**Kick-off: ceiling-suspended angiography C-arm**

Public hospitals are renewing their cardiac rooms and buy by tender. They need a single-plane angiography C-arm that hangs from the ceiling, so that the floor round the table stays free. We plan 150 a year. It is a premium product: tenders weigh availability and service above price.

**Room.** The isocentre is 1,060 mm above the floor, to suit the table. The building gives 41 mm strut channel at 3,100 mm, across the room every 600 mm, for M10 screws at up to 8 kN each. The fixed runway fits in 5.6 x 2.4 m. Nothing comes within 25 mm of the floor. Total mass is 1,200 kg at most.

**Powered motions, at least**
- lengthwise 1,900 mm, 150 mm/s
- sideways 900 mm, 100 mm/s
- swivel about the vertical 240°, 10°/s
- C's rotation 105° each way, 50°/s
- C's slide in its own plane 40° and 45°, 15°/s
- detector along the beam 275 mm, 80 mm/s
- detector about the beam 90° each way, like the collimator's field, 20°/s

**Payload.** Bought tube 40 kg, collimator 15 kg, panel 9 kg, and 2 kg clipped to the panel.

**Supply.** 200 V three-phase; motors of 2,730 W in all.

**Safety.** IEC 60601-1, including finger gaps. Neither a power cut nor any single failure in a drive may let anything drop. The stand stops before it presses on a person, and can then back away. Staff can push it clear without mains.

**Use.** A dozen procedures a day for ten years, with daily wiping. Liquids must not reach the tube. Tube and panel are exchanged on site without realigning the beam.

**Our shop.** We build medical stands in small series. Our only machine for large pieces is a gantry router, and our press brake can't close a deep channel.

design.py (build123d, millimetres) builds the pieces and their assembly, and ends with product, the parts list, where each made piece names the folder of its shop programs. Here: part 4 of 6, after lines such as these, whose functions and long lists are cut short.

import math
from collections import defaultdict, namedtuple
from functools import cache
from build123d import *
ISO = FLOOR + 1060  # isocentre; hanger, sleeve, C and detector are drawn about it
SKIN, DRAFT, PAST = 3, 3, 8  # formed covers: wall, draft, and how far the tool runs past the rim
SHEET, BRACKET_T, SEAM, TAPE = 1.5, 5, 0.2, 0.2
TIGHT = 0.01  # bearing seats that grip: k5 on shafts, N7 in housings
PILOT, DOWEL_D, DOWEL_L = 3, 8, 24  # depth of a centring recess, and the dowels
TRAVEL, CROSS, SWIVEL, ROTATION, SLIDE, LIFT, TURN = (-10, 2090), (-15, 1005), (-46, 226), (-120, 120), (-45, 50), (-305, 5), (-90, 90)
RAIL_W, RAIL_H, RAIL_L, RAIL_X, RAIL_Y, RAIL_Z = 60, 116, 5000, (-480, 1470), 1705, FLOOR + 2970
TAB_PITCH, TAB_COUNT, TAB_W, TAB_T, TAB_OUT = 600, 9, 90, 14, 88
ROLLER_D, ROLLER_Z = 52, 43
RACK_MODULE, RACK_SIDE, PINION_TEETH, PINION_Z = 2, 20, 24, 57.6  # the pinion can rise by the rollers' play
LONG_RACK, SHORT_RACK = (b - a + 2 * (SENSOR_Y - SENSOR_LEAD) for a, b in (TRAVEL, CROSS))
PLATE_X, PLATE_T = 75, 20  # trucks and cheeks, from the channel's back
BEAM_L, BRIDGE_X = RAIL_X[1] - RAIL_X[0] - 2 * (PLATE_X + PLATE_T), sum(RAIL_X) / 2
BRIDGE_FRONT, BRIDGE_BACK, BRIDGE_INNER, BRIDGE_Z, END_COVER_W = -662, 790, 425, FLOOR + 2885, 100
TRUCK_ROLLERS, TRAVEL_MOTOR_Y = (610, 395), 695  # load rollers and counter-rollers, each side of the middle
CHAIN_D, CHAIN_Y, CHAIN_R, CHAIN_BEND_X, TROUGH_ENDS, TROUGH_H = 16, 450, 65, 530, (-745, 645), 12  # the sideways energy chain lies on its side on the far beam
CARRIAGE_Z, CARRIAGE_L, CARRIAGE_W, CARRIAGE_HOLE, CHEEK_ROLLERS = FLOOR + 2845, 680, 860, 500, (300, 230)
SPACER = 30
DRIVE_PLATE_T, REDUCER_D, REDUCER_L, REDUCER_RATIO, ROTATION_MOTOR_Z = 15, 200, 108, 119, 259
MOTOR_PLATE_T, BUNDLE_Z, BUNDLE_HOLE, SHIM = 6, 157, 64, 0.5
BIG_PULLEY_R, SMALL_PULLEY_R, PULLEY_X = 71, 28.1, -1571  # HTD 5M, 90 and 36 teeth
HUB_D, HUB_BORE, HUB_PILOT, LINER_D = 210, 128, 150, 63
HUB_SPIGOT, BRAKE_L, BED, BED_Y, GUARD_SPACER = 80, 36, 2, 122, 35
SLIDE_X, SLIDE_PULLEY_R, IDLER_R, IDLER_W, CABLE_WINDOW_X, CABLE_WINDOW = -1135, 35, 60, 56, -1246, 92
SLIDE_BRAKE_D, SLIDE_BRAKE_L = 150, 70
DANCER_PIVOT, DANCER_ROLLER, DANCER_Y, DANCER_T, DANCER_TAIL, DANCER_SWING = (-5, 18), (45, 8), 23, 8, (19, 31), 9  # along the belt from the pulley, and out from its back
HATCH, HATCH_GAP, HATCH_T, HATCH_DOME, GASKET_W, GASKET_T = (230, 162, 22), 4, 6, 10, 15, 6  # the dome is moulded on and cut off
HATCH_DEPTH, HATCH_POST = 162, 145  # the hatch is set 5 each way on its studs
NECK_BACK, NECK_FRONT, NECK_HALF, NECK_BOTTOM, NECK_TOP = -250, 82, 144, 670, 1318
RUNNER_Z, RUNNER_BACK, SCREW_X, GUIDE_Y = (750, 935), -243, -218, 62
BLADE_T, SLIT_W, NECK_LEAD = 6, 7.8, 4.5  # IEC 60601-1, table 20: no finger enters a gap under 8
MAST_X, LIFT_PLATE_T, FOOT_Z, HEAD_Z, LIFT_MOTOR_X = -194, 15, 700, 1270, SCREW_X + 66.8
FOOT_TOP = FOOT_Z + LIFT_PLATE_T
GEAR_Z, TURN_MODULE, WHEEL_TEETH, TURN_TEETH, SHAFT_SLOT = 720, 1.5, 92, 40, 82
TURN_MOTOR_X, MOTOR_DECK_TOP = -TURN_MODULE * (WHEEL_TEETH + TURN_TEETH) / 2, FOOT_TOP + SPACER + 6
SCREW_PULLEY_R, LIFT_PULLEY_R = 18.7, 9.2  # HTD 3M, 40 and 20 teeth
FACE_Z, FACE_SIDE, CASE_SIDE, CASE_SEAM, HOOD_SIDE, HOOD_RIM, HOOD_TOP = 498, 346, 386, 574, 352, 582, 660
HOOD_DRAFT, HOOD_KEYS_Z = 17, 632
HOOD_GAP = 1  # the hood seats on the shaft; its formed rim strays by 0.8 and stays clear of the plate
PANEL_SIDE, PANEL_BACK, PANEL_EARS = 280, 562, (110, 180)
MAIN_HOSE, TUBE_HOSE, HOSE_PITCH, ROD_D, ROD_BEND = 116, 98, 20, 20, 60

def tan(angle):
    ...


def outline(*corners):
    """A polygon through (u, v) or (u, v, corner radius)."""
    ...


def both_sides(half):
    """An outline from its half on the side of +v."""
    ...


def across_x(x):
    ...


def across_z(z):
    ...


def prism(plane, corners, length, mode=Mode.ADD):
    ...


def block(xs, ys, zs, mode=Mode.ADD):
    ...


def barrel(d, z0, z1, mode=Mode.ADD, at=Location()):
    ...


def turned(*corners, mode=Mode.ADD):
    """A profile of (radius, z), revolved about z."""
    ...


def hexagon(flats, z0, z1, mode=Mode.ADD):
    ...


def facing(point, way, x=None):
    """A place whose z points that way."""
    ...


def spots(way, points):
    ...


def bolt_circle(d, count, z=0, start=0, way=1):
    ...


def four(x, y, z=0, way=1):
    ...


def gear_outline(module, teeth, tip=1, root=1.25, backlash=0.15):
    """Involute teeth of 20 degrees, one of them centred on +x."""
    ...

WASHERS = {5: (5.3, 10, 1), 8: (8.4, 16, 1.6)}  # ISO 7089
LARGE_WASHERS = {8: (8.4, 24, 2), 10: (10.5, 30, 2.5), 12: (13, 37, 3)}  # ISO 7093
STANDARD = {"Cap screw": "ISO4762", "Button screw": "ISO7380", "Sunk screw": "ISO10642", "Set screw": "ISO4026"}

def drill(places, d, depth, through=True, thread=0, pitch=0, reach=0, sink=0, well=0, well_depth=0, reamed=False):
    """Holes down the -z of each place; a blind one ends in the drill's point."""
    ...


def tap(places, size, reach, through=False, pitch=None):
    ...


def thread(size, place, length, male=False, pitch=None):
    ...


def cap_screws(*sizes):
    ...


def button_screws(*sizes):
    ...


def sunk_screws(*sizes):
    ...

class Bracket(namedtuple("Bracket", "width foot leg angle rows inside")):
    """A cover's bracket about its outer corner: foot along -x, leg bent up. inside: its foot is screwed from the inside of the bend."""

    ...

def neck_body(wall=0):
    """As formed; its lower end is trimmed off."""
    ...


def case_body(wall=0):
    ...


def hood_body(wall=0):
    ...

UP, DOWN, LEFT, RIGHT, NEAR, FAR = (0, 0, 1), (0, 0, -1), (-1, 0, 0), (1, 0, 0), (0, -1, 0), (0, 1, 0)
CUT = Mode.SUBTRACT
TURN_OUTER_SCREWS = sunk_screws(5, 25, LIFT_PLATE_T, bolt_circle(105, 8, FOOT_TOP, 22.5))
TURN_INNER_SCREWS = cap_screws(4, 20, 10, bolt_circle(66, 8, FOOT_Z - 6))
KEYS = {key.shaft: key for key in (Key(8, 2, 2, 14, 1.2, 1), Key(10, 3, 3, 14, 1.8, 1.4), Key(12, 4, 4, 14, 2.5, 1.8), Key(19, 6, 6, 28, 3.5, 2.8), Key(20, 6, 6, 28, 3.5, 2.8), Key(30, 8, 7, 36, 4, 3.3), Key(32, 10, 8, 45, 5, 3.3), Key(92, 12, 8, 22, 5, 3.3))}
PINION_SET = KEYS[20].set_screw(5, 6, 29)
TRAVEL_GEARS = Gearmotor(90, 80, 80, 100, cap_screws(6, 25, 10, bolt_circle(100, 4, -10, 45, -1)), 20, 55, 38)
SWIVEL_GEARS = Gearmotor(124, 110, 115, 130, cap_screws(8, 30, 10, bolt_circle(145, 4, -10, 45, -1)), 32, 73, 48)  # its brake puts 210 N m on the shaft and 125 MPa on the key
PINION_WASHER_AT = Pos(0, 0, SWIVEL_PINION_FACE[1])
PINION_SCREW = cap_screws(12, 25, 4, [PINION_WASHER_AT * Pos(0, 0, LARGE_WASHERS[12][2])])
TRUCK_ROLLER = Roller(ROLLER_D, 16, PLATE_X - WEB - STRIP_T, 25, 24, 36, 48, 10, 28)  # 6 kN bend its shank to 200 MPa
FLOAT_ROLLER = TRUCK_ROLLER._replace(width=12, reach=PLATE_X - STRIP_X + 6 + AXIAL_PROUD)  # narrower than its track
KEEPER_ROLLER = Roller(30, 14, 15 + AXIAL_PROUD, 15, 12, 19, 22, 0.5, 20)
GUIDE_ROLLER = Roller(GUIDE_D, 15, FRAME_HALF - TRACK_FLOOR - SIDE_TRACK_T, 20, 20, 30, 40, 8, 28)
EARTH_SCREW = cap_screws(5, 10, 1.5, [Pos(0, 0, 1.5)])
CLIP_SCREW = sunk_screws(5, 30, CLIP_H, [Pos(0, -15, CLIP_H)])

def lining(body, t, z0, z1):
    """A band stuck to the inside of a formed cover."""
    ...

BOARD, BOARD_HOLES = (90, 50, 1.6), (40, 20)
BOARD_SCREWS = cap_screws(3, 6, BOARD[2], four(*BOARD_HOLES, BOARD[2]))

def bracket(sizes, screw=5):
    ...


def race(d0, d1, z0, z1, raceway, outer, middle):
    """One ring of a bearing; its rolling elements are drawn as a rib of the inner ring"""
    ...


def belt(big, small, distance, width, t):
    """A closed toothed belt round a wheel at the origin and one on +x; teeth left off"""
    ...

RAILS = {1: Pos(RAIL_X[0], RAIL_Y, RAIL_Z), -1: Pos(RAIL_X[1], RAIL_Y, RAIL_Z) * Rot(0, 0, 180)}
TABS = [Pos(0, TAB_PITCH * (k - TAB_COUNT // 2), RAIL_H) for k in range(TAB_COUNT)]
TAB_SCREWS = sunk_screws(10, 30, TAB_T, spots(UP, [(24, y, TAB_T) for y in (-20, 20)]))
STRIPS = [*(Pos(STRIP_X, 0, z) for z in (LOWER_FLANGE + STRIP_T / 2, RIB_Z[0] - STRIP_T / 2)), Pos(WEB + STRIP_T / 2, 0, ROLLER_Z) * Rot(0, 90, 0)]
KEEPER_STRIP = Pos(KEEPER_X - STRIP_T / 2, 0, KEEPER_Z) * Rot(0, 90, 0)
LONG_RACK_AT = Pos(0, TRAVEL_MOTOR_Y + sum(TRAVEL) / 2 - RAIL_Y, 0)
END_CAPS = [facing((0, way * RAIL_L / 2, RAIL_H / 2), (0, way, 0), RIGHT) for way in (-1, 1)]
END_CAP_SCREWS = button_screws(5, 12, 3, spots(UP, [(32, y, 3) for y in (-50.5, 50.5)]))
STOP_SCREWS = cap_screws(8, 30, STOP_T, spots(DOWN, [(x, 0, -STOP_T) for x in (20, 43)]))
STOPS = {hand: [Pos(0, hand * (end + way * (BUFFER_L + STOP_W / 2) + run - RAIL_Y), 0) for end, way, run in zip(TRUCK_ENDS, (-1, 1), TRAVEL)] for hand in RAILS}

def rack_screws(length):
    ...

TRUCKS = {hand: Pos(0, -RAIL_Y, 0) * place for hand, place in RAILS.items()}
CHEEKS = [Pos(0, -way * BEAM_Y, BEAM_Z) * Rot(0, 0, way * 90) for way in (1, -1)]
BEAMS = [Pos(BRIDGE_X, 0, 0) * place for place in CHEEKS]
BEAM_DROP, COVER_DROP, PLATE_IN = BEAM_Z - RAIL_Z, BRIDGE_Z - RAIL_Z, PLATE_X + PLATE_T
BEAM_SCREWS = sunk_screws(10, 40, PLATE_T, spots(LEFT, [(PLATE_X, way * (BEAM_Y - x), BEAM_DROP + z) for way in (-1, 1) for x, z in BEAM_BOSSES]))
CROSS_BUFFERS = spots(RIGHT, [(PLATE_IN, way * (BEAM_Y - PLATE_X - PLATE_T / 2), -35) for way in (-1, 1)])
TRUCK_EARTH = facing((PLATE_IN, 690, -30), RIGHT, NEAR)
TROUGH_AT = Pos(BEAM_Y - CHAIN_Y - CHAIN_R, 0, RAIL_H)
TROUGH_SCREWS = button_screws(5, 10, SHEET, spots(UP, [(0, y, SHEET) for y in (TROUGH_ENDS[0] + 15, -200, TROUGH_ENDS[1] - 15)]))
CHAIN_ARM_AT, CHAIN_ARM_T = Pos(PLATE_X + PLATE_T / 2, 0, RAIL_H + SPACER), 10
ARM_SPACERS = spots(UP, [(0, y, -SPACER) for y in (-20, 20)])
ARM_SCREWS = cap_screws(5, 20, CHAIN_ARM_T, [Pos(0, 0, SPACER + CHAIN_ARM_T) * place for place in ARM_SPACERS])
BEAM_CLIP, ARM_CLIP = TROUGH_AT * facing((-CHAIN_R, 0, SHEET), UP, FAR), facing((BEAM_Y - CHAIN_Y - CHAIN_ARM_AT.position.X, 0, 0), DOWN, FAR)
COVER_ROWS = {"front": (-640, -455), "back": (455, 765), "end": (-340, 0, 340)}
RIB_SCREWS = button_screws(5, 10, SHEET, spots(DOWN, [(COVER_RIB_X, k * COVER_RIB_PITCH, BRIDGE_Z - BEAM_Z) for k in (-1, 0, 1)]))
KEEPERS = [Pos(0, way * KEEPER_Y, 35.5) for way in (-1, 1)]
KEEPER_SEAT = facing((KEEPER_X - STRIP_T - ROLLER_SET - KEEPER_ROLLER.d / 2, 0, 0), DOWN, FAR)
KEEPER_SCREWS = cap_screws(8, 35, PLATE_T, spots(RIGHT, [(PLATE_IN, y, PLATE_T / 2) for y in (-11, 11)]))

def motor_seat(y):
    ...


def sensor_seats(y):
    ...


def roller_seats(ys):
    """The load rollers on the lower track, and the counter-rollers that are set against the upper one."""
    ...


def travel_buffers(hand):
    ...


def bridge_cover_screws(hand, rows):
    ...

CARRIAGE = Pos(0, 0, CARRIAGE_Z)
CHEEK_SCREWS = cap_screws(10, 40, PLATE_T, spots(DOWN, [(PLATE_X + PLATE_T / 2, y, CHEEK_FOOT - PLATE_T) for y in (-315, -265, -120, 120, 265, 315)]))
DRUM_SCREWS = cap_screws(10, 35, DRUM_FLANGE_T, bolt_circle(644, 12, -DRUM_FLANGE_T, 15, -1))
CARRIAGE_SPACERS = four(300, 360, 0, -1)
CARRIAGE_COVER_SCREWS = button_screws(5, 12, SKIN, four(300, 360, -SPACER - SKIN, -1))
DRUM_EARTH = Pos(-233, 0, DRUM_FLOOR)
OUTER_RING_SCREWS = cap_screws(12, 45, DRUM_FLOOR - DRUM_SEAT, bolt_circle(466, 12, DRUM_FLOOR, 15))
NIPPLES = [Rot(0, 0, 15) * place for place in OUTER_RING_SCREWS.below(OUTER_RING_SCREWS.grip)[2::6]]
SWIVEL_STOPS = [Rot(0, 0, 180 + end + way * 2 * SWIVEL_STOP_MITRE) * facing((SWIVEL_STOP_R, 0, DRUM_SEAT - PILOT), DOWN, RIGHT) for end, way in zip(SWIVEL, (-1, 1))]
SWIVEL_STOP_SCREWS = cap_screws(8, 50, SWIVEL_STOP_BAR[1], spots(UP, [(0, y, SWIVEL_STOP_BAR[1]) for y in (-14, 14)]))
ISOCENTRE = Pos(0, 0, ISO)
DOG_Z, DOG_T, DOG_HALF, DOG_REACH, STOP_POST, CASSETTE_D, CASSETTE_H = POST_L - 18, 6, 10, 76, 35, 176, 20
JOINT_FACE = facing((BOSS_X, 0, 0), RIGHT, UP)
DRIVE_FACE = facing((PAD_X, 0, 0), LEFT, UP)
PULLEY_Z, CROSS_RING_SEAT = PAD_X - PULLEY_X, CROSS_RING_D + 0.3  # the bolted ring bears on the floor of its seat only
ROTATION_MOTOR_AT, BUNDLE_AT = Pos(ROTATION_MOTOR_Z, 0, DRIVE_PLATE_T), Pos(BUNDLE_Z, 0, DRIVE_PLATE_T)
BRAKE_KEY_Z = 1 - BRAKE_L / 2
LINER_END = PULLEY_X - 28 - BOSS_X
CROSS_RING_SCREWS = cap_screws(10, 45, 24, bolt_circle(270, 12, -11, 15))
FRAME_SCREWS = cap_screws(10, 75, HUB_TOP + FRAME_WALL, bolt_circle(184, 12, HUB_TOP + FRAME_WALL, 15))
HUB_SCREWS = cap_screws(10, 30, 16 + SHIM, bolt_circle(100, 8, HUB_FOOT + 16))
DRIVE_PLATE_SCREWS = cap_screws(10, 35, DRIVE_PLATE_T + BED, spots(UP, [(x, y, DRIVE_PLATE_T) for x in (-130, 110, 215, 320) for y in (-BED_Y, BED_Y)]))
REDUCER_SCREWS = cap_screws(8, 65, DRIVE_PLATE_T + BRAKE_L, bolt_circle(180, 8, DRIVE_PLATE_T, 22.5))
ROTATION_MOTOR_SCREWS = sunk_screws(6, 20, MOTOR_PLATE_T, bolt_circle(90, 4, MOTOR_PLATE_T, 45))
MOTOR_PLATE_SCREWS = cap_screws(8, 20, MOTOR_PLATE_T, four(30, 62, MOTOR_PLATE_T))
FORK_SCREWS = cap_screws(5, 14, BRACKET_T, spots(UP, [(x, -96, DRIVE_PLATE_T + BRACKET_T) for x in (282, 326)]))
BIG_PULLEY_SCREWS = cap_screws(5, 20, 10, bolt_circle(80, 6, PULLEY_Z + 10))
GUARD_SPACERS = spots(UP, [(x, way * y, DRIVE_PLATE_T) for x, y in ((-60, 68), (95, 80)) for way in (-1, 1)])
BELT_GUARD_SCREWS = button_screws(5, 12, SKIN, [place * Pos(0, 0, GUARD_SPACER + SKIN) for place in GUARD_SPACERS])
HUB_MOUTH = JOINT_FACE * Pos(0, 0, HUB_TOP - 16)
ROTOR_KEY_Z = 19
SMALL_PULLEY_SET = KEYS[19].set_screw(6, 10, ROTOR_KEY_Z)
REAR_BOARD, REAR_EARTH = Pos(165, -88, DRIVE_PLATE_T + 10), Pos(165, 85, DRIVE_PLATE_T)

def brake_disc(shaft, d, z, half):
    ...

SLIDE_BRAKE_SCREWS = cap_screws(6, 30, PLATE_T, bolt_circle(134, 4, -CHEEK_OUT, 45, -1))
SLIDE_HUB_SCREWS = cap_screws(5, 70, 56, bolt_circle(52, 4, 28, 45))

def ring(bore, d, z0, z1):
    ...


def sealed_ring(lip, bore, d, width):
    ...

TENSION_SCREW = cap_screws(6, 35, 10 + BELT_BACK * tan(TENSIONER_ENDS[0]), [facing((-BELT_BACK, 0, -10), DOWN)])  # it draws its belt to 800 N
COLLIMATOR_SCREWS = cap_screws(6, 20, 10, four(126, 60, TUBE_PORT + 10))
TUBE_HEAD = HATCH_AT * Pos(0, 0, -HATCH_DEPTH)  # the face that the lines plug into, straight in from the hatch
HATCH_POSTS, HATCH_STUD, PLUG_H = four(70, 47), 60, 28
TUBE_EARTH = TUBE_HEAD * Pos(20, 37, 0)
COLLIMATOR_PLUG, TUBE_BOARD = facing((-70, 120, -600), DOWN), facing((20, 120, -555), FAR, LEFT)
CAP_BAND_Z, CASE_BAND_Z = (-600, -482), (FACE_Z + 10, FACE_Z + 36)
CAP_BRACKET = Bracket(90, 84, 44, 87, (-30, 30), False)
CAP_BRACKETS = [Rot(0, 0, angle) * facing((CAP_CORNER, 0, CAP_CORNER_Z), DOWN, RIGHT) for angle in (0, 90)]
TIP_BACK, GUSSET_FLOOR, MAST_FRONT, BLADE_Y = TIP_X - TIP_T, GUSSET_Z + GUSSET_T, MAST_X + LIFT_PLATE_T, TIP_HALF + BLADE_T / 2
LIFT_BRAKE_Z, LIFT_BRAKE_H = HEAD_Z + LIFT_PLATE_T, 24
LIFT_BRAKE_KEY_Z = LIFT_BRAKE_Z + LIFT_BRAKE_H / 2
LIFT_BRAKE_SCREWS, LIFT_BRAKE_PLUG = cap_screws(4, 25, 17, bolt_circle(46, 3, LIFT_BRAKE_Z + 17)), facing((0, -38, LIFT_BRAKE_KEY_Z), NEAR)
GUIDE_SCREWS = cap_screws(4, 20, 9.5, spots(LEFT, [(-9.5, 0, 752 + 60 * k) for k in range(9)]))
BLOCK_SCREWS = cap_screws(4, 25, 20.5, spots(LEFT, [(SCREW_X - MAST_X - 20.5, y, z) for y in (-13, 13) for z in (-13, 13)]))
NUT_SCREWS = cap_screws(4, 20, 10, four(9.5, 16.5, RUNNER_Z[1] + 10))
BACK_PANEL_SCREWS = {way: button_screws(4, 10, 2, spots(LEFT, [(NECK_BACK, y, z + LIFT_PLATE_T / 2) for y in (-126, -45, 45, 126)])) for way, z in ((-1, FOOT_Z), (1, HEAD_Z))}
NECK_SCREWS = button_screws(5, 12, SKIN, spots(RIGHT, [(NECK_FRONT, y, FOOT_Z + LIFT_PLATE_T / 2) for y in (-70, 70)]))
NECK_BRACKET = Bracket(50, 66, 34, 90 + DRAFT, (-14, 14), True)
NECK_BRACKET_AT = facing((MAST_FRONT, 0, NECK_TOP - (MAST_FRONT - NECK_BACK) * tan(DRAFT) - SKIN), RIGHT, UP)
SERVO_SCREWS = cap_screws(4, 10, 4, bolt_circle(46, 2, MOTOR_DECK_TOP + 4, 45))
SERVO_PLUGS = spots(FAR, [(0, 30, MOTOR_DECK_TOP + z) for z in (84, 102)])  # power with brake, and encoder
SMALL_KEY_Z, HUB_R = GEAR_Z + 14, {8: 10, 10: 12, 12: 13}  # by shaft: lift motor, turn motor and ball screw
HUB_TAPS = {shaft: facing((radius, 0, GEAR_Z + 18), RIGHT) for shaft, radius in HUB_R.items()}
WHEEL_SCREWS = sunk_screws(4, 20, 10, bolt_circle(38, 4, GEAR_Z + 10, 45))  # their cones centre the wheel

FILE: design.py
def make_back_panel():
    low, high, half = NECK_BOTTOM + 1, NECK_TOP - 4, NECK_HALF - 4
    with BuildPart() as panel:
        with BuildSketch(across_x(NECK_BACK)):
            add(outline((-half, low, 2), (half, low, 2), (half, high, 20), (-half, high, 20)))
            with Locations(*[(way * BLADE_Y, low) for way in (-1, 1)]):
                RectangleRounded(SLIT_W, 2 * (RUNNER_Z[1] - LIFT[0] + 26 - low), 3, mode=CUT)
        extrude(amount=2, dir=RIGHT)
        for screws in BACK_PANEL_SCREWS.values():
            screws.clear()
    return panel.part


def make_neck_cover():
    with BuildPart() as cover:
        add(neck_body())
        add(neck_body(SKIN), mode=CUT)
        split(bisect_by=across_z(NECK_BOTTOM + SEAM / 2))
        NECK_SCREWS.clear()
        NECK_BRACKET.cover().at(NECK_BRACKET_AT).clear()
    return cover.part


def make_neck_floor():
    with BuildPart() as floor:
        with BuildSketch(across_z(NECK_BOTTOM)):
            add(outline(*both_sides([(NECK_BACK, NECK_HALF), (NECK_FRONT, NECK_HALF - (NECK_FRONT - NECK_BACK) * tan(4), 22)])))
            with Locations((NECK_BACK, 0)):
                SlotCenterToCenter(-2 * NECK_BACK, SHAFT_SLOT, mode=CUT)
        extrude(amount=SKIN, dir=DOWN)
    return floor.part


def make_neck_bracket():
    return bracket(NECK_BRACKET)


@cache
def make_lift_rail():  # size 15 profile rail
    with BuildPart() as bar:
        prism(across_z(718), both_sides([(0, 7.5), (-7, 7.5), (-9, 5.5), (-11, 7.5), (-15, 7.5)]), 548)
        GUIDE_SCREWS.clear(well=5.5)
    return bar.part


@cache
def make_lift_block():
    with BuildPart() as carriage:
        prism(across_z(-30), both_sides([(-24, 17), (-4, 17), (-4, 7.53), (-7, 7.53), (-9, 5.53), (-11, 7.53), (-15.03, 7.53)]), 60)
        BLOCK_SCREWS.tap()
    return carriage.part


def make_ball_screw():
    with BuildPart() as screw:
        barrel(12 + TIGHT, FOOT_TOP - 8, FOOT_TOP)
        barrel(11.98, FOOT_TOP, LIFT_BRAKE_Z + LIFT_BRAKE_H - 2)
        barrel(16, FOOT_TOP + 29.5, HEAD_Z)  # the pulley is set down on its bearing, and takes up the end play
        for z in (SMALL_KEY_Z, LIFT_BRAKE_KEY_Z):
            KEYS[12].cut_seat(z)
    return screw.part


def make_lift_brake():
    """Holds the ball screw itself, beyond the belt, against 1600 N."""
    top = LIFT_BRAKE_Z + LIFT_BRAKE_H
    with BuildPart() as case:
        turned((8.5, LIFT_BRAKE_Z - PILOT), (11.9, LIFT_BRAKE_Z - PILOT, 0.5), (11.9, LIFT_BRAKE_Z), (28, LIFT_BRAKE_Z), (28, top, 0.5), (8.5, top))
        barrel(34.06, LIFT_BRAKE_KEY_Z - 8.05, LIFT_BRAKE_KEY_Z + 8.05, CUT)
        barrel(10, -12, 0, at=LIFT_BRAKE_PLUG)
        LIFT_BRAKE_SCREWS.clear(well=LIFT_BRAKE_H - LIFT_BRAKE_SCREWS.grip)
    return case.part


def make_lift_brake_disc():
    return brake_disc(12, 34, LIFT_BRAKE_KEY_Z, 8)


def make_ball_nut():
    with BuildPart() as nut:
        barrel(48, RUNNER_Z[1], RUNNER_Z[1] + 10)
        barrel(28, RUNNER_Z[1] - 35, RUNNER_Z[1])
        block((-20, 20), (-30, 30), (0, HEAD_Z), Mode.INTERSECT)
        barrel(16.06, 0, HEAD_Z, CUT)
        NUT_SCREWS.clear()
    return nut.part


@cache
def make_small_bearing_inner():
    return ring(12, 17.1, 0, 8)


@cache
def make_small_bearing_outer():
    return sealed_ring(17.16, 23, 28, 8)


def small_servo(gearhead, shaft):
    z = MOTOR_DECK_TOP
    with BuildPart() as case:
        prism(across_z(z), both_sides([(-20, 20, 3), (20, 20, 3)]), 4)
        turned((0, z - 2.5), (15, z - 2.5), (15, z + 4), (19, z + 4), (19, z + gearhead), (18, z + gearhead), (18, z + 115, 3), (0, z + 115))
        for plug in SERVO_PLUGS:
            barrel(12, -16, 0, at=plug)
        barrel(shaft + 0.06, z - 3, z + 15, CUT)
        barrel(20.06, z + 14.95, z + 40.05, CUT)
        SERVO_SCREWS.clear()
    return case.part


def make_lift_motor():
    return small_servo(75, 8)


def make_turn_motor():
    return small_servo(45, 10)


def small_rotor(shaft):
    with BuildPart() as rotor:
        barrel(shaft - 0.02, GEAR_Z + 1, MOTOR_DECK_TOP + 15)
        barrel(20, MOTOR_DECK_TOP + 15, MOTOR_DECK_TOP + 40)
        KEYS[shaft].cut_seat(SMALL_KEY_Z)
    return rotor.part


def make_lift_rotor():
    return small_rotor(8)


def make_turn_motor_shaft():
    return small_rotor(10)


def make_screw_pulley():
    with BuildPart() as pulley:
        turned((0, FOOT_TOP), (8, FOOT_TOP), (8, GEAR_Z), (SCREW_PULLEY_R + 3, GEAR_Z), (SCREW_PULLEY_R + 3, GEAR_Z + 1), (SCREW_PULLEY_R, GEAR_Z + 1), (SCREW_PULLEY_R, GEAR_Z + 13), (13, GEAR_Z + 13), (13, FOOT_TOP + 29), (0, FOOT_TOP + 29))
        KEYS[12].cut_bore(FOOT_TOP, FOOT_TOP + 29)
        tap([HUB_TAPS[12]], 4, 6, True)
    return pulley.part


def make_lift_pulley():
    with BuildPart() as pulley:
        turned((0, GEAR_Z), (LIFT_PULLEY_R, GEAR_Z), (LIFT_PULLEY_R, GEAR_Z + 12), (12, GEAR_Z + 12), (12, GEAR_Z + 13), (10, GEAR_Z + 13), (10, GEAR_Z + 23), (0, GEAR_Z + 23))
        KEYS[8].cut_bore(GEAR_Z, GEAR_Z + 23)
        tap([HUB_TAPS[8]], 4, 6, True)
    return pulley.part


def make_lift_belt():
    return belt(SCREW_PULLEY_R, LIFT_PULLEY_R, LIFT_MOTOR_X - SCREW_X, 9, 2.4)


# ---------------------------------------------------------------- detector

CASE_BRACKET = Bracket(320, 40, 38, 90 + DRAFT, (-150, 0, 150), True)
CASE_BRACKETS = [Rot(0, 0, angle) * facing((CASE_SIDE / 2 - SKIN, 0, CASE_SEAM), DOWN, RIGHT) for angle in (0, 180)]
STRIP_GAP = 0.35  # a formed wall strays by so much
STRIP_SCREWS = CASE_BRACKET.cover(SKIN + STRIP_GAP + 2, 4, 10)
HOOD_SCREWS = button_screws(4, 12, SKIN, bolt_circle(96, 4, HOOD_TOP, 45))
SHAFT_SCREWS = sunk_screws(6, 20, HOOD_RIM - CASE_SEAM, bolt_circle(84, 6, CASE_SEAM, 0, -1))
PANEL_SCREWS = cap_screws(6, 20, CASE_SEAM - PANEL_BACK, four(*PANEL_EARS, PANEL_BACK, -1))  # from below, once the case is off
PANEL_PLUGS = spots(NEAR, [(x, -PANEL_SIDE / 2 - 8, FACE_Z + 36) for x in (-20, 20)])  # supply with data, and the touch face
HOOD_KEYS = [Rot(0, 0, 90 * k) * facing((HOOD_SIDE / 2 - (HOOD_KEYS_Z - HOOD_RIM) * tan(HOOD_DRAFT), 0, HOOD_KEYS_Z), (1, 0, tan(HOOD_DRAFT)), FAR) for k in range(4)]
KEYS_HOLE = (-40, -95)


def make_turn_wheel():
    with BuildPart() as wheel:
        extrude(across_z(GEAR_Z) * gear_outline(TURN_MODULE, WHEEL_TEETH, backlash=0.1), 10, dir=UP)
        barrel(25, GEAR_Z, GEAR_Z + 10, CUT)
        WHEEL_SCREWS.clear()
    return wheel.part


def make_turn_pinion():
    with BuildPart() as gear:
        extrude(across_z(GEAR_Z) * gear_outline(TURN_MODULE, TURN_TEETH, backlash=0.1), 12, dir=UP)
        barrel(2 * HUB_R[10], GEAR_Z + 12, GEAR_Z + 23)
        KEYS[10].cut_bore(GEAR_Z, GEAR_Z + 23)
        tap([HUB_TAPS[10]], 4, 7.5, True)
    return gear.part


def make_turn_shaft():
    seat = FOOT_Z - 16
    with BuildPart() as shaft:
        turned((12.5, HOOD_RIM), (55, HOOD_RIM), (55, HOOD_TOP - SKIN), (38, HOOD_TOP - SKIN), (38, seat), (27.48, seat), (27.48, FOOT_Z - 2), (25, FOOT_Z + 2), (25, GEAR_Z), (12.5, GEAR_Z))
        for screws in (SHAFT_SCREWS, HOOD_SCREWS, TURN_INNER_SCREWS, WHEEL_SCREWS):
            screws.tap()
    return shaft.part


def make_turn_outer_ring():
    with BuildPart() as outer:
        race(0, 120, FOOT_Z - 15, FOOT_Z, 84, True, FOOT_Z - 8)
        TURN_OUTER_SCREWS.tap(15)
    return outer.part


def make_turn_inner_ring():
    with BuildPart() as inner:
        race(55, 0, FOOT_Z - 16, FOOT_Z - 1, 84, False, FOOT_Z - 8)
        TURN_INNER_SCREWS.clear(well=5)
    return inner.part


def make_panel_plate():
    with BuildPart() as plate:
        with BuildSketch(across_z(CASE_SEAM)):
            RectangleRounded(CASE_SIDE, CASE_SIDE, 24)
            Circle(20, mode=CUT)
            with Locations(KEYS_HOLE):
                Circle(10, mode=CUT)
        extrude(amount=HOOD_RIM - CASE_SEAM)
        SHAFT_SCREWS.clear()
        PANEL_SCREWS.tap(HOOD_RIM - CASE_SEAM)
        CASE_BRACKET.feet(10).at(*CASE_BRACKETS).tap(HOOD_RIM - CASE_SEAM)
    return plate.part


def make_flat_panel():
    with BuildPart() as panel:
        for side, z0, z1 in ((FACE_SIDE, FACE_Z, FACE_Z + 24), (PANEL_SIDE, FACE_Z + 24, PANEL_BACK)):
            with BuildSketch(across_z(z0)):
                RectangleRounded(side, side, 10)
            extrude(amount=z1 - z0)
        for x in (-PANEL_EARS[0], PANEL_EARS[0]):
            block((x - 12, x + 12), (-PANEL_EARS[1] - 7, PANEL_EARS[1] + 7), (PANEL_BACK, CASE_SEAM))
        for plug in PANEL_PLUGS:
            barrel(14, -8, 0, at=plug)
        PANEL_SCREWS.clear()
    return panel.part


def make_case_electrode():
    """Senses a body beside the detector, whichever side leads."""
    with BuildPart() as foil:
        lining(case_body, 1, *CASE_BAND_Z)
    return foil.part


def make_detector_case():
    with BuildPart() as case:
        add(case_body())
        add(case_body(SKIN), mode=CUT)
        split(bisect_by=across_z(CASE_SEAM - SEAM), keep=Keep.BOTTOM)
        with BuildSketch(across_z(FACE_Z - 1)):
            RectangleRounded(FACE_SIDE + 2, FACE_SIDE + 2, 11)
        extrude(amount=6, mode=CUT)
        STRIP_SCREWS.at(*CASE_BRACKETS).clear(STRIP_GAP + 2)
    return case.part


def make_detector_hood():
    with BuildPart() as hood:
        add(hood_body())
        add(hood_body(SKIN), mode=CUT)
        split(bisect_by=across_z(HOOD_RIM + HOOD_GAP))
        barrel(78, HOOD_TOP - 6, HOOD_TOP + 1, CUT)
        HOOD_SCREWS.clear()
        drill(HOOD_KEYS, 14, SKIN)
    return hood.part


@cache
def make_case_bracket():
    return bracket(CASE_BRACKET, 4)


@cache
def make_case_strip():
    with BuildPart() as bar:
        with BuildSketch():
            SlotOverall(332, 11, rotation=90)
        extrude(amount=2)
        drill(spots(UP, [(0, y, 2) for y in CASE_BRACKET.rows]), 4.5, 2)
    return bar.part


# ---------------------------------------------------------------- fasteners


@cache
def make_screw(kind, size, length):
    r, keys = size / 2, {3: 2.5, 4: 3, 5: 4, 6: 5, 8: 6, 10: 8, 12: 10} if kind == "Cap screw" else {4: 2, 5: 2.5, 6: 3, 8: 4} if kind == "Set screw" else {4: 2.5, 5: 3, 6: 4, 8: 5, 10: 6}
    rim = {3: 2.75, 4: 3.5, 5: 4.25, 6: 5, 8: 6.5, 10: 8, 12: 9}[size] if kind == "Cap screw" else min(0.95 * size, 5.25)
    head = {"Cap screw": [(r, 0), (rim, 0), (rim, 0.9 * size), (0.9 * rim, size)], "Button screw": [(r, 0), (rim, 0), (rim, 0.1 * size), (0.8 * rim, 0.35 * size), (0.45 * rim, 0.55 * size)], "Sunk screw": [(r, -0.62 * size), (1.12 * size, 0)], "Set screw": [(r, 0)]}[kind]
    with BuildPart() as screw:
        turned((0, -length), (0.8 * r, -length), (r, 0.2 * r - length), *head, (0, head[-1][1]))
        hexagon(keys[size], head[-1][1] - 0.42 * size, head[-1][1], CUT)
    return screw.part


@cache
def make_nut(size):
    flats, low, high = {5: (8, 4.7, 6.2), 6: (10, 5.2, 7), 8: (13, 6.8, 9.2)}[size]
    with BuildPart() as nut:
        hexagon(flats, 0, low)
        turned((0, low), (0.47 * flats, low), (0.4 * flats, high), (0, high))
        barrel(size, 0, high, CUT)
    return nut.part


@cache
def make_washer(size):
    bore, d, t = WASHERS[size]
    return ring(bore, d, 0, t)


@cache
def make_large_washer(size):
    bore, d, t = LARGE_WASHERS[size]
    return ring(bore, d, 0, t)


@cache
def make_dowel():
    r = (DOWEL_D + TIGHT) / 2
    with BuildPart() as pin:
        turned((0, 0), (r - 0.4, 0), (r, 1.5), (r, DOWEL_L - 1.5), (r - 0.4, DOWEL_L), (0, DOWEL_L))
    return pin.part


# ---------------------------------------------------------------- parts list

WHITE, SHELL, HOSE, GREY, BLACK, ZINC, BRIGHT, RUBBER = "#f1f1ef paint", "#f1f1ef plastic", "#dcdcda plastic", "#b4b4b2 paint", "black paint", "zinc steel", "aluminium", "black rubber"
PROFILE, PLATE, ALU_SHEET, CASTING, STEEL, STEEL_SHEET, C45, FORMED = "aluminium 6063-T6", "aluminium 6061-T6", "aluminium 5052-H32", "aluminium A356", "structural steel S355", "steel DC01", "steel C45", "ABS V0"
MADE = {
    name: (material, finish)
    for material, finish, names in (
        (PROFILE, "#9c9ea0 paint", ("Drive rail", "Guide rail", "Cross beam")),
        (PROFILE, BRIGHT, ("Rail tab", "Lift runner", "Cable liner")),
        (PROFILE, WHITE, ("C beam", "Tip bracket")),
        (PLATE, BRIGHT, ("Ceiling plate", "Cover former", "Seam block", "Lift mast", "Lift head", "Lift foot", "Motor deck", "Turn shaft", "Idler", "Chain arm")),
        (PLATE, WHITE, ("Panel plate", "Outrigger knuckle")),
        (ALU_SHEET, WHITE, ("Near gusset cover", "Far gusset cover")),
        (ALU_SHEET, "#d0d4d4 paint", ("Back panel",)),
        (ALU_SHEET, BLACK, ("Case strip",)),
        (CASTING, WHITE, ("Hanger",)),
        (CASTING, "#deded8 paint", ("Swivel drum",)),
        (CASTING, BRIGHT, ("Sleeve frame",)),
        (STEEL, GREY, ("Rail cap", "Rail stop", "Drive truck", "Guide truck", "Carriage plate", "Carriage cheek")),
        (STEEL, ZINC, ("Drive plate", "Motor plate", "Button fork", "Near sleeve cheek", "Far sleeve cheek", "Sensor bar", "Runner blade", "Track stop", "Channel guard", "Tube cradle", "Trim weight", "Idler spacer", "Keeper block", "Swivel stop", "Belt dancer", "Boom dog")),
        (STEEL, WHITE, ("C end plate", "Boom post", "Tube hatch", "Tube rod")),
        ("alloy steel 42CrMo4", WHITE, ("Boom rod", "Hanger rod")),
        ("stainless steel 304", "steel", ("Hub shim",)),
        (STEEL_SHEET, WHITE, ("Front bridge cover", "Back bridge cover", "End bridge cover")),
        (STEEL_SHEET, GREY, ("Front box cover", "Back box cover", "Chain trough")),
        ("mild steel S235", ZINC, ("Top bracket", "Bottom bracket", "Cap bracket", "Neck bracket", "Case bracket", "Cuff plate")),
        ("spring steel", "steel", ("Rail track", "Beam track", "Inner track", "Outer track", "Side track", "Keeper track", "Dancer spring")),
        ("alloy steel 42CrMo4", "blackened steel", ("Rack pinion", "Swivel pinion", "Turn pinion", "Turn wheel", "Idler axle")),
        ("alloy steel 42CrMo4", ZINC, ("Outrigger pivot",)),
        (C45, "blackened steel", ("Rotation hub", "Slide shaft")),
        (FORMED, SHELL, ("Carriage cover", "Rear housing", "Near sleeve cover", "Far sleeve cover", "Collimator cap", "Neck cover", "Neck floor", "Detector case", "Detector hood", "Slot filler", "Belt guard")),
        ("PP V0", SHELL, ("Tube cover",)),
        ("PA12", "black plastic", ("Cable guide",)),
    )
    for name in names
}


def bought(name, finish, grams=None, threads=(), material="steel"):
    return {"bought": name, "finish": finish, "material": material, **({"grams": grams} if grams else {}), **({"threads": list(threads)} if threads else {})}


GEARMOTOR = "AC servo motor 200 V 400 W with 24 V spring brake, absolute encoder and planetary gearbox {1}:1, flange {0.flange}, pilot {0.pilot}, extended shaft {0.shaft} x {0.end} in tapered-roller bearings"
TRAVEL_MOTOR, SWIVEL_GEARMOTOR = GEARMOTOR.format(TRAVEL_GEARS, 50), GEARMOTOR.format(SWIVEL_GEARS, 160)
SLIDE_GEARMOTOR = "AC servo motor 200 V 400 W with 24 V spring brake, absolute encoder and hollow-shaft bevel gearbox 40:1"
ROTATION_MOTOR = "AC servo motor 200 V 1000 W, flange 80, with 24 V spring brake and absolute encoder"
LIFT_MOTOR = "AC servo motor 200 V 100 W, flange 40, with 24 V spring brake and absolute encoder"
TURN_MOTOR = "AC servo motor 200 V 30 W with 24 V spring brake, absolute encoder and planetary gearhead 100:1"
REDUCER = f"hollow-shaft cycloidal reducer {REDUCER_RATIO}:1, 980 N m"
ROTATION_BRAKE = "hollow spring brake 24 V, 12 N m, with absolute ring encoder, 200 x 36"
LIFT_BRAKE = "spring brake 24 V, 1.3 N m, with absolute ring encoder, 56 x 24"
SLIDE_BRAKE = f"spring brake 24 V, 46 N m, with flanged hub and absolute ring encoder, {SLIDE_BRAKE_D} x {SLIDE_BRAKE_L}"
BOOM_SPRING = f"spiral return spring cassette {CASSETTE_D} x {CASSETTE_H} with arbor bore 40, wound to 15 N m, 30 N m after 200 degrees"
ELECTRODE = "self-adhesive capacitive proximity foil 24 V with shield layer and evaluator, range 60, output off on approach, "
SLEWING_RING = "sealed four-point slewing ring bearing 500, internal gear module 4, 84 teeth"
CROSS_RING, TURN_RING = "sealed crossed-roller bearing 160 x 295 x 35", "sealed crossed-roller bearing 55 x 120 x 15"
SLIDE_BELT = "open steel-cord timing belt HTD 8M-25, made up with a toothed clamp fitting on each end"
LARGE_CUFF, SMALL_CUFF = (f"flanged hose cuff {d} with split strain-relief grommet" for d in (MAIN_HOSE, TUBE_HOSE))
LINEAR_GUIDE, BALL_SCREW = "profile rail linear guide size 15, 548 long, with two blocks", "ball screw 16 x 5 with flange nut, ends machined"
BOUGHT = {
    "Travel motor": bought(TRAVEL_MOTOR, BLACK, 4200),
    "Travel motor shaft": bought(TRAVEL_MOTOR, "steel", 400),
    "Swivel motor": bought(SWIVEL_GEARMOTOR, BLACK, 9500),
    "Swivel motor shaft": bought(SWIVEL_GEARMOTOR, "steel", 1200, PINION_SCREW.threads()),
    "Slide gearmotor": bought(SLIDE_GEARMOTOR, BLACK, 5600),
    "Slide gearmotor hub": bought(SLIDE_GEARMOTOR, "steel", 900),
    "Rotation motor": bought(ROTATION_MOTOR, BLACK, 3300, ROTATION_MOTOR_SCREWS.threads()),
    "Rotation rotor": bought(ROTATION_MOTOR, "steel", 900),
    "Lift motor": bought(LIFT_MOTOR, BLACK, 620),
    "Lift rotor": bought(LIFT_MOTOR, "steel", 80),
    "Turn motor": bought(TURN_MOTOR, BLACK, 700),
    "Turn motor shaft": bought(TURN_MOTOR, "steel", 80),
    "Reducer case": bought(REDUCER, BLACK, 11000, REDUCER_SCREWS.threads()),
    "Reducer input": bought(REDUCER, "steel", 2400, BIG_PULLEY_SCREWS.threads()),
    "Reducer output": bought(REDUCER, "steel", 6600, HUB_SCREWS.at(DRIVE_FACE.inverse() * JOINT_FACE).threads()),
    "Rotation brake": bought(ROTATION_BRAKE, BLACK, 3600),
    "Rotation brake disc": bought(ROTATION_BRAKE, "steel", 900),
    "Lift brake": bought(LIFT_BRAKE, BLACK, 280),
    "Lift brake disc": bought(LIFT_BRAKE, "steel", 60),
    "Slide brake": bought(SLIDE_BRAKE, BLACK, 4200, SLIDE_BRAKE_SCREWS.threads()),
    "Slide brake disc": bought(SLIDE_BRAKE, "steel", 1600, SLIDE_HUB_SCREWS.threads()),
    "Boom spring": bought(BOOM_SPRING, ZINC, 1300),
    "Boom spring arbor": bought(BOOM_SPRING, "steel", 600),

    "Slewing outer ring": bought(SLEWING_RING, "steel", 21000, OUTER_RING_SCREWS.threads() + [thread(6, place, 8) for place in NIPPLES]),
    "Slewing gear ring": bought(SLEWING_RING, "steel", 19000),
    "Rotation outer ring": bought(CROSS_RING, "steel", 6400),
    "Rotation inner ring": bought(CROSS_RING, "steel", 5000, FRAME_SCREWS.threads()),
    "Turn outer ring": bought(TURN_RING, "steel", 630, TURN_OUTER_SCREWS.threads(15)),
    "Turn inner ring": bought(TURN_RING, "steel", 370),
    "Large bearing inner": {"bought": "BEARING 6004"},
    "Large bearing outer": {"bought": "BEARING 6004"},
    "Small bearing inner": {"bought": "BEARING 6001"},
    "Small bearing outer": {"bought": "BEARING 6001"},
    "Lift rail": bought(LINEAR_GUIDE, "steel", 790),
    "Lift block": bought(LINEAR_GUIDE, "steel", 150, BLOCK_SCREWS.threads()),
    "Ball screw": bought(BALL_SCREW, "steel", 820),
    "Ball nut": bought(BALL_SCREW, "steel", 190),
    "Long rack": bought(f"gear rack module 2, 20 x 20, cut to {LONG_RACK}", "blackened steel", None, rack_screws(LONG_RACK).threads(10)),
    "Short rack": bought(f"gear rack module 2, 20 x 20, cut to {SHORT_RACK}", "blackened steel", None, rack_screws(SHORT_RACK).threads(10)),
    **{
        f"{name} {kind}": bought(text.format(roller), "steel", grams * male, roller.threads(male))
        for name, roller, grams in (("Truck", TRUCK_ROLLER, 900), ("Guide", GUIDE_ROLLER, 330))
        for kind, text, male in (
            ("roller", "sealed combined track roller bearing {0.d} with adjustable side roller, shank {0.shank} h6 with clocking pin", True),
            ("eccentric", "sealed track roller bearing {0.d} on an eccentric shank {0.shank} h6", True),
            ("roller nut", "thin lock nut M{0.thread}x1.5", False),
        )
    },
    "Float roller": bought(f"sealed track roller bearing {ROLLER_D} x {FLOAT_ROLLER.width} on a shank {FLOAT_ROLLER.shank} h6", "steel", 600, FLOAT_ROLLER.threads(True)),
    "Float eccentric": bought(f"sealed track roller bearing {ROLLER_D} x {FLOAT_ROLLER.width} on an eccentric shank {FLOAT_ROLLER.shank} h6", "steel", 600, FLOAT_ROLLER.threads(True)),
    "Keeper eccentric": bought(f"sealed track roller bearing {KEEPER_ROLLER.d} on an eccentric shank {KEEPER_ROLLER.shank} h6", "steel", 100, KEEPER_ROLLER.threads(True)),
    "Keeper roller nut": bought(f"thin lock nut M{KEEPER_ROLLER.thread}x1.5", "steel", None, KEEPER_ROLLER.threads(False)),
    "Dancer roller": bought("cam follower bearing KR16 with stud M6", "steel", 18, [thread(6, Pos(0, 0, 16), 16 - DANCER_T, True)]),
    "Dancer pivot": bought(f"shoulder screw 8 x {DANCER_T}, M6", "blackened steel", None, [thread(6, Location(), 11, True)]),
    "Grease nipple": bought("grease nipple DIN 71412 A M6", ZINC, None, [thread(6, Location(), 5.5, True)]),
    **{f"Key {key.width}": bought(f"parallel key DIN 6885 A {key.width}x{key.height}x{key.length}", "steel") for key in KEYS.values()},
    "Buffer": bought("rubber buffer 25 x 30 with stud M8", RUBBER, 30, [thread(8, Location(), 12, True)], "rubber"),
    "Small buffer": bought("polyurethane buffer 20 x 20 with stud M6", "#b4b4b2 rubber", 14, [thread(6, Location(), 8, True)], "rubber"),
    "Limit sensor": bought("inductive proximity sensor M12x1 24 V, range 4, with lock nut", "chrome", 30, [thread(12, Location(), 33, True, 1)]),
    "Spacer": bought("hexagon spacer M5 x 30, male and female", ZINC, None, [thread(5, Location(), 10, True), thread(5, Pos(0, 0, SPACER), 12)]),
    "Board spacer": bought("hexagon spacer M3 x 10, male and female", ZINC, None, [thread(3, Location(), 6, True), thread(3, Pos(0, 0, 10), 7.2)]),
    "Guard spacer": bought(f"hexagon spacer M5 x {GUARD_SPACER}, male and female", ZINC, None, [thread(5, Location(), 10, True), thread(5, Pos(0, 0, GUARD_SPACER), 12)]),
    "Stop post": bought(f"hexagon spacer M8 x {STOP_POST}, male and female", ZINC, None, [thread(8, Location(), 12, True), thread(8, Pos(0, 0, STOP_POST), 19.2)]),
    "Hatch stud": {"bought": f"ROD M8x{HATCH_STUD}"},
    "Plate bed": bought("steel-filled epoxy chocking resin, poured", "dark grey plastic", 55, material="epoxy resin"),
    "Hatch post": bought(f"hexagon spacer M8 x {HATCH_POST}, male and female", ZINC, None, [thread(8, Location(), 16, True), thread(8, Pos(0, 0, HATCH_POST), 19.2)]),
    "Reducer pulley": bought("timing pulley HTD 5M, 90 teeth", BRIGHT, material="aluminium"),
    "Motor pulley": bought("flanged timing pulley HTD 5M, 36 teeth, bore 19 with keyway", BRIGHT, None, [thread(6, facing((SMALL_PULLEY_R, 0, ROTOR_KEY_Z), RIGHT), 16.1)], "aluminium"),
    "Slide pulley": bought("timing pulley HTD 8M, 28 teeth, bore 30 with keyway, four bolt holes", "steel", None, [thread(5, facing((SLIDE_PULLEY_R, 0, 0), RIGHT), 17)]),
    "Screw pulley": bought("timing pulley HTD 3M, 40 teeth, bore 12 with keyway", BRIGHT, None, [thread(4, HUB_TAPS[12], 6)], "aluminium"),
    "Lift pulley": bought("timing pulley HTD 3M, 20 teeth, bore 8 with keyway", BRIGHT, None, [thread(4, HUB_TAPS[8], 6)], "aluminium"),
    "Rotation belt": bought("timing belt HTD 840-5M-20", RUBBER, 70, material="rubber"),
    "Lift belt": bought("timing belt HTD 225-3M-9", RUBBER, 6, material="rubber"),
    "Slide belt": bought(SLIDE_BELT, RUBBER, 500, material="rubber"),
    "Belt loop": bought(SLIDE_BELT, RUBBER, 80, material="rubber"),
    "Belt anchor": bought(SLIDE_BELT, ZINC),
    "Belt tensioner": bought(SLIDE_BELT, ZINC, None, TENSION_SCREW.threads(27)),
    "X-ray tube": bought("liquid-cooled rotating-anode X-ray tube assembly 125 kV, lead-lined, with two 75 kV receptacles, stator socket and self-sealing couplings", "#d8d2bc paint", 40000, COLLIMATOR_SCREWS.threads() + EARTH_SCREW.at(TUBE_EARTH).threads() + [thread(8, TUBE_HEAD * place, 18) for place in HATCH_POSTS]),
    "Collimator": bought("motorised collimator 24 V with four filters and a field that turns 90 degrees each way", "dark grey paint", 15000, CAP_BRACKET.feet().at(*CAP_BRACKETS).threads() + [thread(3, TUBE_BOARD * place, 8) for place in four(*BOARD_HOLES, -10)]),
    "Flat panel": bought("flat-panel X-ray detector 24 V, field 200 x 200, with grid and touch-sensing carbon face", "#2c2c2e paint", 9000, material="aluminium"),
    "Proximity electrode": bought(ELECTRODE + "PNP, 200 x 200", "black plastic", 60, material="PET"),
    "Cap electrode": bought(ELECTRODE + "NPN, 118 wide", "black plastic", material="PET"),
    "Case electrode": bought(ELECTRODE + "NPN, 26 wide", "black plastic", material="PET"),
    "Key pad": bought("self-adhesive membrane key pad 24 V with three keys", "#c4c6c8 plastic", 6, material="PET"),
    "Cap gasket": bought("self-adhesive EPDM foam tape 8 x 15", "#b4b4b2 rubber", 15, material="foam rubber"),
    "Hatch gasket": bought(f"self-adhesive EPDM foam tape {GASKET_W} x {GASKET_T}", "#b4b4b2 rubber", 9, material="foam rubber"),
    "C connector": bought("modular multipole connector for motor, signal and earth lines, surface housing with side entry", "dark grey paint", 180, material="aluminium"),
    "Stop button": bought("emergency stop button 22 mm, two NC contacts 24 V", "#a01c28 plastic", 40, [thread(22, Location(), 14, True, 1)], "PA6"),
    "Stop button nut": bought("lock nut M22x1", "black plastic", 4, [thread(22, Pos(0, 0, -SKIN), 6, False, 1)], "PA6"),
    "Large cuff": bought(LARGE_CUFF, HOSE, material="PA6"),
    "Ceiling cuff": bought(LARGE_CUFF, HOSE, material="PA6"),
    "Large strain relief": bought(LARGE_CUFF, RUBBER, material="rubber"),
    "Small cuff": bought(SMALL_CUFF, HOSE, material="PA6"),
    "Small strain relief": bought(SMALL_CUFF, RUBBER, material="rubber"),
    "Large grommet": bought(f"split ribbed cable bush {BUNDLE_HOLE}", "black plastic", material="PA6"),
    "Small grommet": bought("split ribbed cable bush 25", "black plastic", material="PA6"),
    "Cheek grommet": bought(f"split ribbed cable bush {CABLE_WINDOW}", "black plastic", material="PA6"),
    "Hub strain relief": bought(f"split multi-hole cable insert {HUB_BORE}", RUBBER, material="rubber"),
    "Liner bush": bought("flared ribbed cable bush 60", "black plastic", material="PA6"),
    "Post collar": bought("self-adhesive pipe rosette 44", HOSE, material="ABS"),
    "Cable clamp": bought(f"end bracket with strain relief for energy chain {CHAIN_D}", "black plastic", material="PA6"),
    "Pivot bush": bought("flanged dry bush 20 x 23 x 16.5", "steel"),
    "Pivot washer": bought("large washer ISO 7093 M8", ZINC),
    "Cradle washer": bought("large washer ISO 7093 M10", ZINC),
    "Pinion washer": bought("large washer ISO 7093 M12", ZINC),
    "Dowel": {"bought": f"ISO2338 {DOWEL_D}x{DOWEL_L}"},
    "Ceiling hose": bought("corrugated cable hose 116", HOSE, material="TPU"),
    "Hanger hose": bought("corrugated cable hose 116", HOSE, material="TPU"),
    "Sleeve hose": bought("corrugated cable hose 98", HOSE, material="TPU"),
    "Tube hose": bought("corrugated cable hose 98", HOSE, material="TPU"),
    "Rod plug": bought("ribbed open tube plug 20 with head 24", HOSE, material="LDPE"),
    "Earth lug": bought("earth ring lug M5 with captive toothed lock washer", "brass", material="brass"),
    "Hose tie": bought("cable tie 9 x 530", "black plastic", material="PA6"),
    "Small hose tie": bought("cable tie 9 x 450", HOSE, material="PA6"),
    "Bulkhead connector": bought("modular bulkhead connector for motor, signal, coolant and 75 kV lines", "dark grey paint", 900, material="aluminium"),
    "Nut": {"bought": "ISO7040 M5"},
    **{f"Nut M{size}": {"bought": f"ISO7040 M{size}"} for size in (6, 8)},
    **{f"Washer M{size}": {"bought": f"ISO7089 M{size}"} for size in WASHERS},
}

# ---------------------------------------------------------------- order of assembly

PLACES, BODIES = defaultdict(list), defaultdict(list, ground=[])


class Fitter(namedtuple("Fitter", "body frame")):
    """Places copies on one body, in one frame, and gives the steps that put them there."""

    def within(self, frame):
        return Fitter(self.body, self.frame * frame)

    def on(self, body):
        return Fitter(body, self.frame)

    def way(self, way):
        return tuple(round(v, 6) for v in (self.frame * Pos(way)).position - self.frame.position)

    def copies(self, name, *places):
        for place in places or [Location()]:
            PLACES[name].append(self.frame * place)
            BODIES[self.body].append(f"{name}-{len(PLACES[name])}")
        return BODIES[self.body][-max(len(places), 1) :]

    def step(self, copies, way, travel):
        return [{"put": copies, "from": self.way(way), "travel": travel} if way else {"put": copies}]

    def put(self, name, way=None, travel=100, *places):
        return self.step(self.copies(name, *places), way, travel)

    def unit(self, names, body, way=None, travel=100):
        """The fixed and the moving part of a bought unit."""
        return self.step(self.copies(names[0]) + self.on(body).copies(names[1]), way, travel)

    def lay(self, name, how, *places):
        return [{"put": self.copies(name, *places), "in_place": how}]

    def plug(self, name, places, travel):
        """Each copy comes down its own axis."""
        ways = defaultdict(list)
        for place in places:
            ways[self.within(place).way(UP)] += self.copies(name, place)
        return [{"put": copies, "from": way, "travel": travel} for way, copies in ways.items()]

    def drive(self, screws, travel=0):
        name = f"{screws.kind} M{screws.size}x{screws.length}"
        BOUGHT[name] = {"bought": f"{STANDARD[screws.kind]} M{screws.size}x{screws.length}"}
        return self.plug(name, screws.seats, travel or screws.length + 16)

    def drive_on_washers(self, screws):
        return self.plug(f"Washer M{screws.size}", screws.seats, 20) + self.drive(screws._replace(seats=screws.below(-WASHERS[screws.size][2])))

    def key(self, shaft, z):
        return self.put(f"Key {KEYS[shaft].width}", RIGHT, 20, KEYS[shaft].at(z))

    def dowels(self, places):
        return self.plug("Dowel", [place * Pos(0, 0, -DOWEL_L / 2) for place in places], 30)

    def rollers(self, name, fixed, eccentric, nut=None):
        return self.plug(f"{name} roller", fixed, 50) + self.plug(f"{name} eccentric", eccentric, 50) + self.plug(f"{nut or name} roller nut", [seat * facing((0, 0, -PLATE_T), DOWN) for seat in fixed + eccentric], 30)

    def chain_ends(self, *places):
        return self.plug("Cable clamp", places, 30) + self.drive(CLIP_SCREW.at(*places))

    def round_c(self, copies, angle):
        """Threads pieces in along the C's arc."""
        return [{"put": copies, "turn": {"at": (0, 0, ISO), "axis": FAR, "angle": angle}, "from": NEAR, "travel": 400}]

    def cuff(self, size, name=None):
        return self.step(self.copies(f"{name or size} cuff") + self.copies(f"{size} strain relief", self.frame.inverse() * bundle_seat(self.frame)), UP, 100)

    def earth(self, place):
        return self.plug("Earth lug", [place], 300) + self.drive(EARTH_SCREW.at(place), 300)

    def group(self, name, steps, way, travel):
        return [{"group": name, "steps": steps}, *self.step(["@" + name], way, travel)]


def geared_drive(at, name, wheel, gears, phase, plug):
    """A gearmotor gets its key and pinion on the bench, and goes into mesh through its seat; phase lines the teeth up."""
    shaft, motor = at.on(wheel).within(Rot(0, 0, phase)), "Swivel motor" if gears is SWIVEL_GEARS else "Travel motor"
    unit = at.step(at.copies(motor, Rot(0, 0, plug)) + shaft.copies(motor + " shaft"), None, 0) + shaft.key(gears.shaft, gears.key_z)
    if gears is SWIVEL_GEARS:
        unit += shaft.put("Swivel pinion", UP, 60) + shaft.put("Pinion washer", UP, 20, PINION_WASHER_AT) + shaft.drive(PINION_SCREW)
    else:
        unit += shaft.put("Rack pinion", UP, 60) + shaft.drive(PINION_SET)
    return at.group(name, unit, DOWN, 150) + at.drive(gears.screws, 320)


def rack_phase(y):
    pitch = math.pi * RACK_MODULE
    return math.degrees((round(y / pitch) * pitch - y) / (RACK_MODULE * PINION_TEETH / 2))


def stop_board(at):
    return at.plug("Board spacer", four(*BOARD_HOLES, -10), 20) + at.put("Stop board", UP, 30) + at.drive(BOARD_SCREWS)


def fit_carriage():
    at = Fitter("carriage", CARRIAGE)
    steps = at.put("Swivel drum") + at.earth(DRUM_EARTH) + at.plug("Swivel stop", SWIVEL_STOPS, 60) + at.drive(SWIVEL_STOP_SCREWS.at(*SWIVEL_STOPS))
    steps += at.put("Carriage plate", UP, 200) + at.drive(DRUM_SCREWS)
    for place in CHEEKS:
        cheek = Fitter("carriage", place)
        steps += cheek.put("Carriage cheek", UP) + cheek.drive(CHEEK_SCREWS) + cheek.rollers("Truck", *roller_seats(CHEEK_ROLLERS))
    return steps + cheek.plug("Limit sensor", sensor_seats(0), 50) + at.plug("Spacer", CARRIAGE_SPACERS, 20) + at.put("Carriage cover", DOWN, 250) + at.drive(CARRIAGE_COVER_SCREWS)


def fit_bridge():
    steps = []
    for k, place in enumerate(BEAMS):
        at = Fitter("bridge", place)
        beam = at.put("Cross beam") + at.put("Beam track", FAR, BEAM_L + 20, *STRIPS)
        if k:
            beam += at.put("Short rack", RIGHT) + at.drive(rack_screws(SHORT_RACK)) + at.put("Chain trough", UP, 30, TROUGH_AT) + at.drive(TROUGH_SCREWS.at(TROUGH_AT)) + at.chain_ends(BEAM_CLIP)
        steps += at.group(f"beam {k + 1}", beam, FAR if k else NEAR, CARRIAGE_L + 100)
    for hand, place in TRUCKS.items():
        at = Fitter("bridge", place)
        truck = at.put("Drive truck" if hand > 0 else "Guide truck") + at.plug("Buffer", CROSS_BUFFERS + travel_buffers(hand), 30) + at.rollers("Truck" if hand > 0 else "Float", *roller_seats(TRUCK_ROLLERS), "Truck")
        for k, keeper in enumerate(map(at.within, KEEPERS * (hand > 0))):
            truck += keeper.group(f"keeper {k + 1}", keeper.put("Keeper block") + keeper.rollers("Keeper", [], [KEEPER_SEAT]), LEFT, 30) + keeper.drive(KEEPER_SCREWS)
        truck += at.put("End bridge cover", DOWN, 130, Pos(PLATE_X - SHEET, 0, COVER_DROP)) + at.drive(bridge_cover_screws(hand, COVER_ROWS["end"]))
        steps += at.group(f"truck {hand}", truck, LEFT, 100) + at.drive(BEAM_SCREWS)
    cheek = Fitter("carriage", CHEEKS[1])
    arm = cheek.within(CHAIN_ARM_AT)
    steps += arm.plug("Spacer", ARM_SPACERS, 20) + arm.group("chain arm", arm.put("Chain arm") + arm.chain_ends(ARM_CLIP), UP, 40) + arm.drive(ARM_SCREWS)
    return steps + geared_drive(cheek.within(motor_seat(0)), "sideways drive", "cross pinion", TRAVEL_GEARS, rack_phase(-BRIDGE_X), 90)


def fit_rails():
    """The bridge is rolled into the rails from their ends; its drive and its covers go on, and come off, while it hangs there."""
    steps = []
    for hand, place in RAILS.items():
        at = Fitter("ground", place)
        bar = at.put("Drive rail" if hand > 0 else "Guide rail") + at.put("Rail track", FAR, RAIL_L + 20, *STRIPS[: 3 if hand > 0 else 2])
        if hand > 0:
            bar += at.put("Keeper track", FAR, RAIL_L + 20, KEEPER_STRIP) + at.put("Long rack", RIGHT, 100, LONG_RACK_AT) + at.drive(rack_screws(LONG_RACK).at(LONG_RACK_AT))
        for tab in sorted(TABS, key=lambda p: abs(p.position.Y)):
            bar += at.put("Rail tab", FAR if tab.position.Y > 0 else NEAR, RAIL_L / 2 + TAB_W - abs(tab.position.Y), tab)
        steps += at.group(f"rail {hand}", bar + at.drive(TAB_SCREWS.at(*TABS)), (0, hand, 0), RAIL_L / 3)
    at, under = Fitter("bridge", TRUCKS[1]), Fitter("bridge", Pos(BRIDGE_X, 0, BRIDGE_Z))
    steps += geared_drive(at.within(motor_seat(TRAVEL_MOTOR_Y)), "lengthwise drive", "travel pinion", TRAVEL_GEARS, rack_phase(-sum(TRAVEL) / 2), -90) + at.plug("Limit sensor", sensor_seats(TRAVEL_MOTOR_Y), 50)
    steps += at.earth(TRUCK_EARTH) + under.put("Front bridge cover", NEAR, 320) + under.put("Back bridge cover", FAR, 450) + Fitter("bridge", Location()).drive(RIB_SCREWS.at(*BEAMS))
    for hand, place in RAILS.items():
        at = Fitter("ground", place)
        steps += Fitter("bridge", TRUCKS[hand]).drive(bridge_cover_screws(hand, COVER_ROWS["front"] + COVER_ROWS["back"]))
        steps += at.put("Rail stop", DOWN, 60, *STOPS[hand]) + at.drive_on_washers(STOP_SCREWS.at(*STOPS[hand])) + at.plug("Rail cap", END_CAPS, 30) + at.drive(END_CAP_SCREWS.at(*END_CAPS))
    return steps


def fit_rotation():
    hanger = Fitter("hanger", ISOCENTRE)
    back, front = hanger.within(DRIVE_FACE), hanger.within(JOINT_FACE)
    motor, hub, fast = back.within(ROTATION_MOTOR_AT), front.on("sleeve"), back.on("reducer input")
    drive = back.step(back.copies("Reducer case") + fast.copies("Reducer input") + back.on("sleeve").copies("Reducer output"), None, 0) + fast.key(92, BRAKE_KEY_Z)
    drive += back.unit(("Rotation brake", "Rotation brake disc"), "reducer input", UP) + back.put("Drive plate", UP) + back.drive(REDUCER_SCREWS)
    drive += back.plug("Large grommet", [BUNDLE_AT], 30) + stop_board(back.within(REAR_BOARD)) + back.earth(REAR_EARTH) + back.put("Button fork", UP) + back.drive(FORK_SCREWS)
    rotor = motor.on("rotation rotor")
    servo = motor.put("Motor plate") + motor.unit(("Rotation motor", "Rotation rotor"), "rotation rotor", DOWN) + motor.drive(ROTATION_MOTOR_SCREWS) + rotor.key(19, ROTOR_KEY_Z) + rotor.put("Motor pulley", UP) + rotor.drive(SMALL_PULLEY_SET)
    steps = front.unit(("Rotation outer ring", "Rotation inner ring"), "sleeve", UP) + front.drive(CROSS_RING_SCREWS)
    steps += hub.group("hub", hub.put("Rotation hub") + hub.put("Hub shim", DOWN, 20), UP, 150) + hanger.on("sleeve").put("Sleeve frame", RIGHT) + hub.drive(FRAME_SCREWS)
    steps += back.group("rotation drive", drive, UP, 220) + hub.drive(HUB_SCREWS) + back.lay("Plate bed", "poured", Location(), Pos(0, -2 * BED_Y, 0)) + back.drive(DRIVE_PLATE_SCREWS)
    steps += motor.group("rotation servo", servo, UP, 220) + motor.drive_on_washers(MOTOR_PLATE_SCREWS)
    steps += [{"put": back.copies("Rotation belt", Pos(0, 0, PULLEY_Z + 5)), "path": [back.way((30, 0, 0)), back.way((0, 0, 50))]}] + fast.put("Reducer pulley", UP) + fast.drive(BIG_PULLEY_SCREWS)
    steps += hub.put("Cable liner", UP, 400) + hub.plug("Liner bush", [facing((0, 0, LINER_END), DOWN)], 30) + hub.put("Hub strain relief", UP, 60, hub.frame.inverse() * bundle_seat(ISOCENTRE * HUB_MOUTH))
    return steps + back.plug("Guard spacer", GUARD_SPACERS, 40) + back.put("Belt guard", UP, 30) + back.drive(BELT_GUARD_SCREWS)
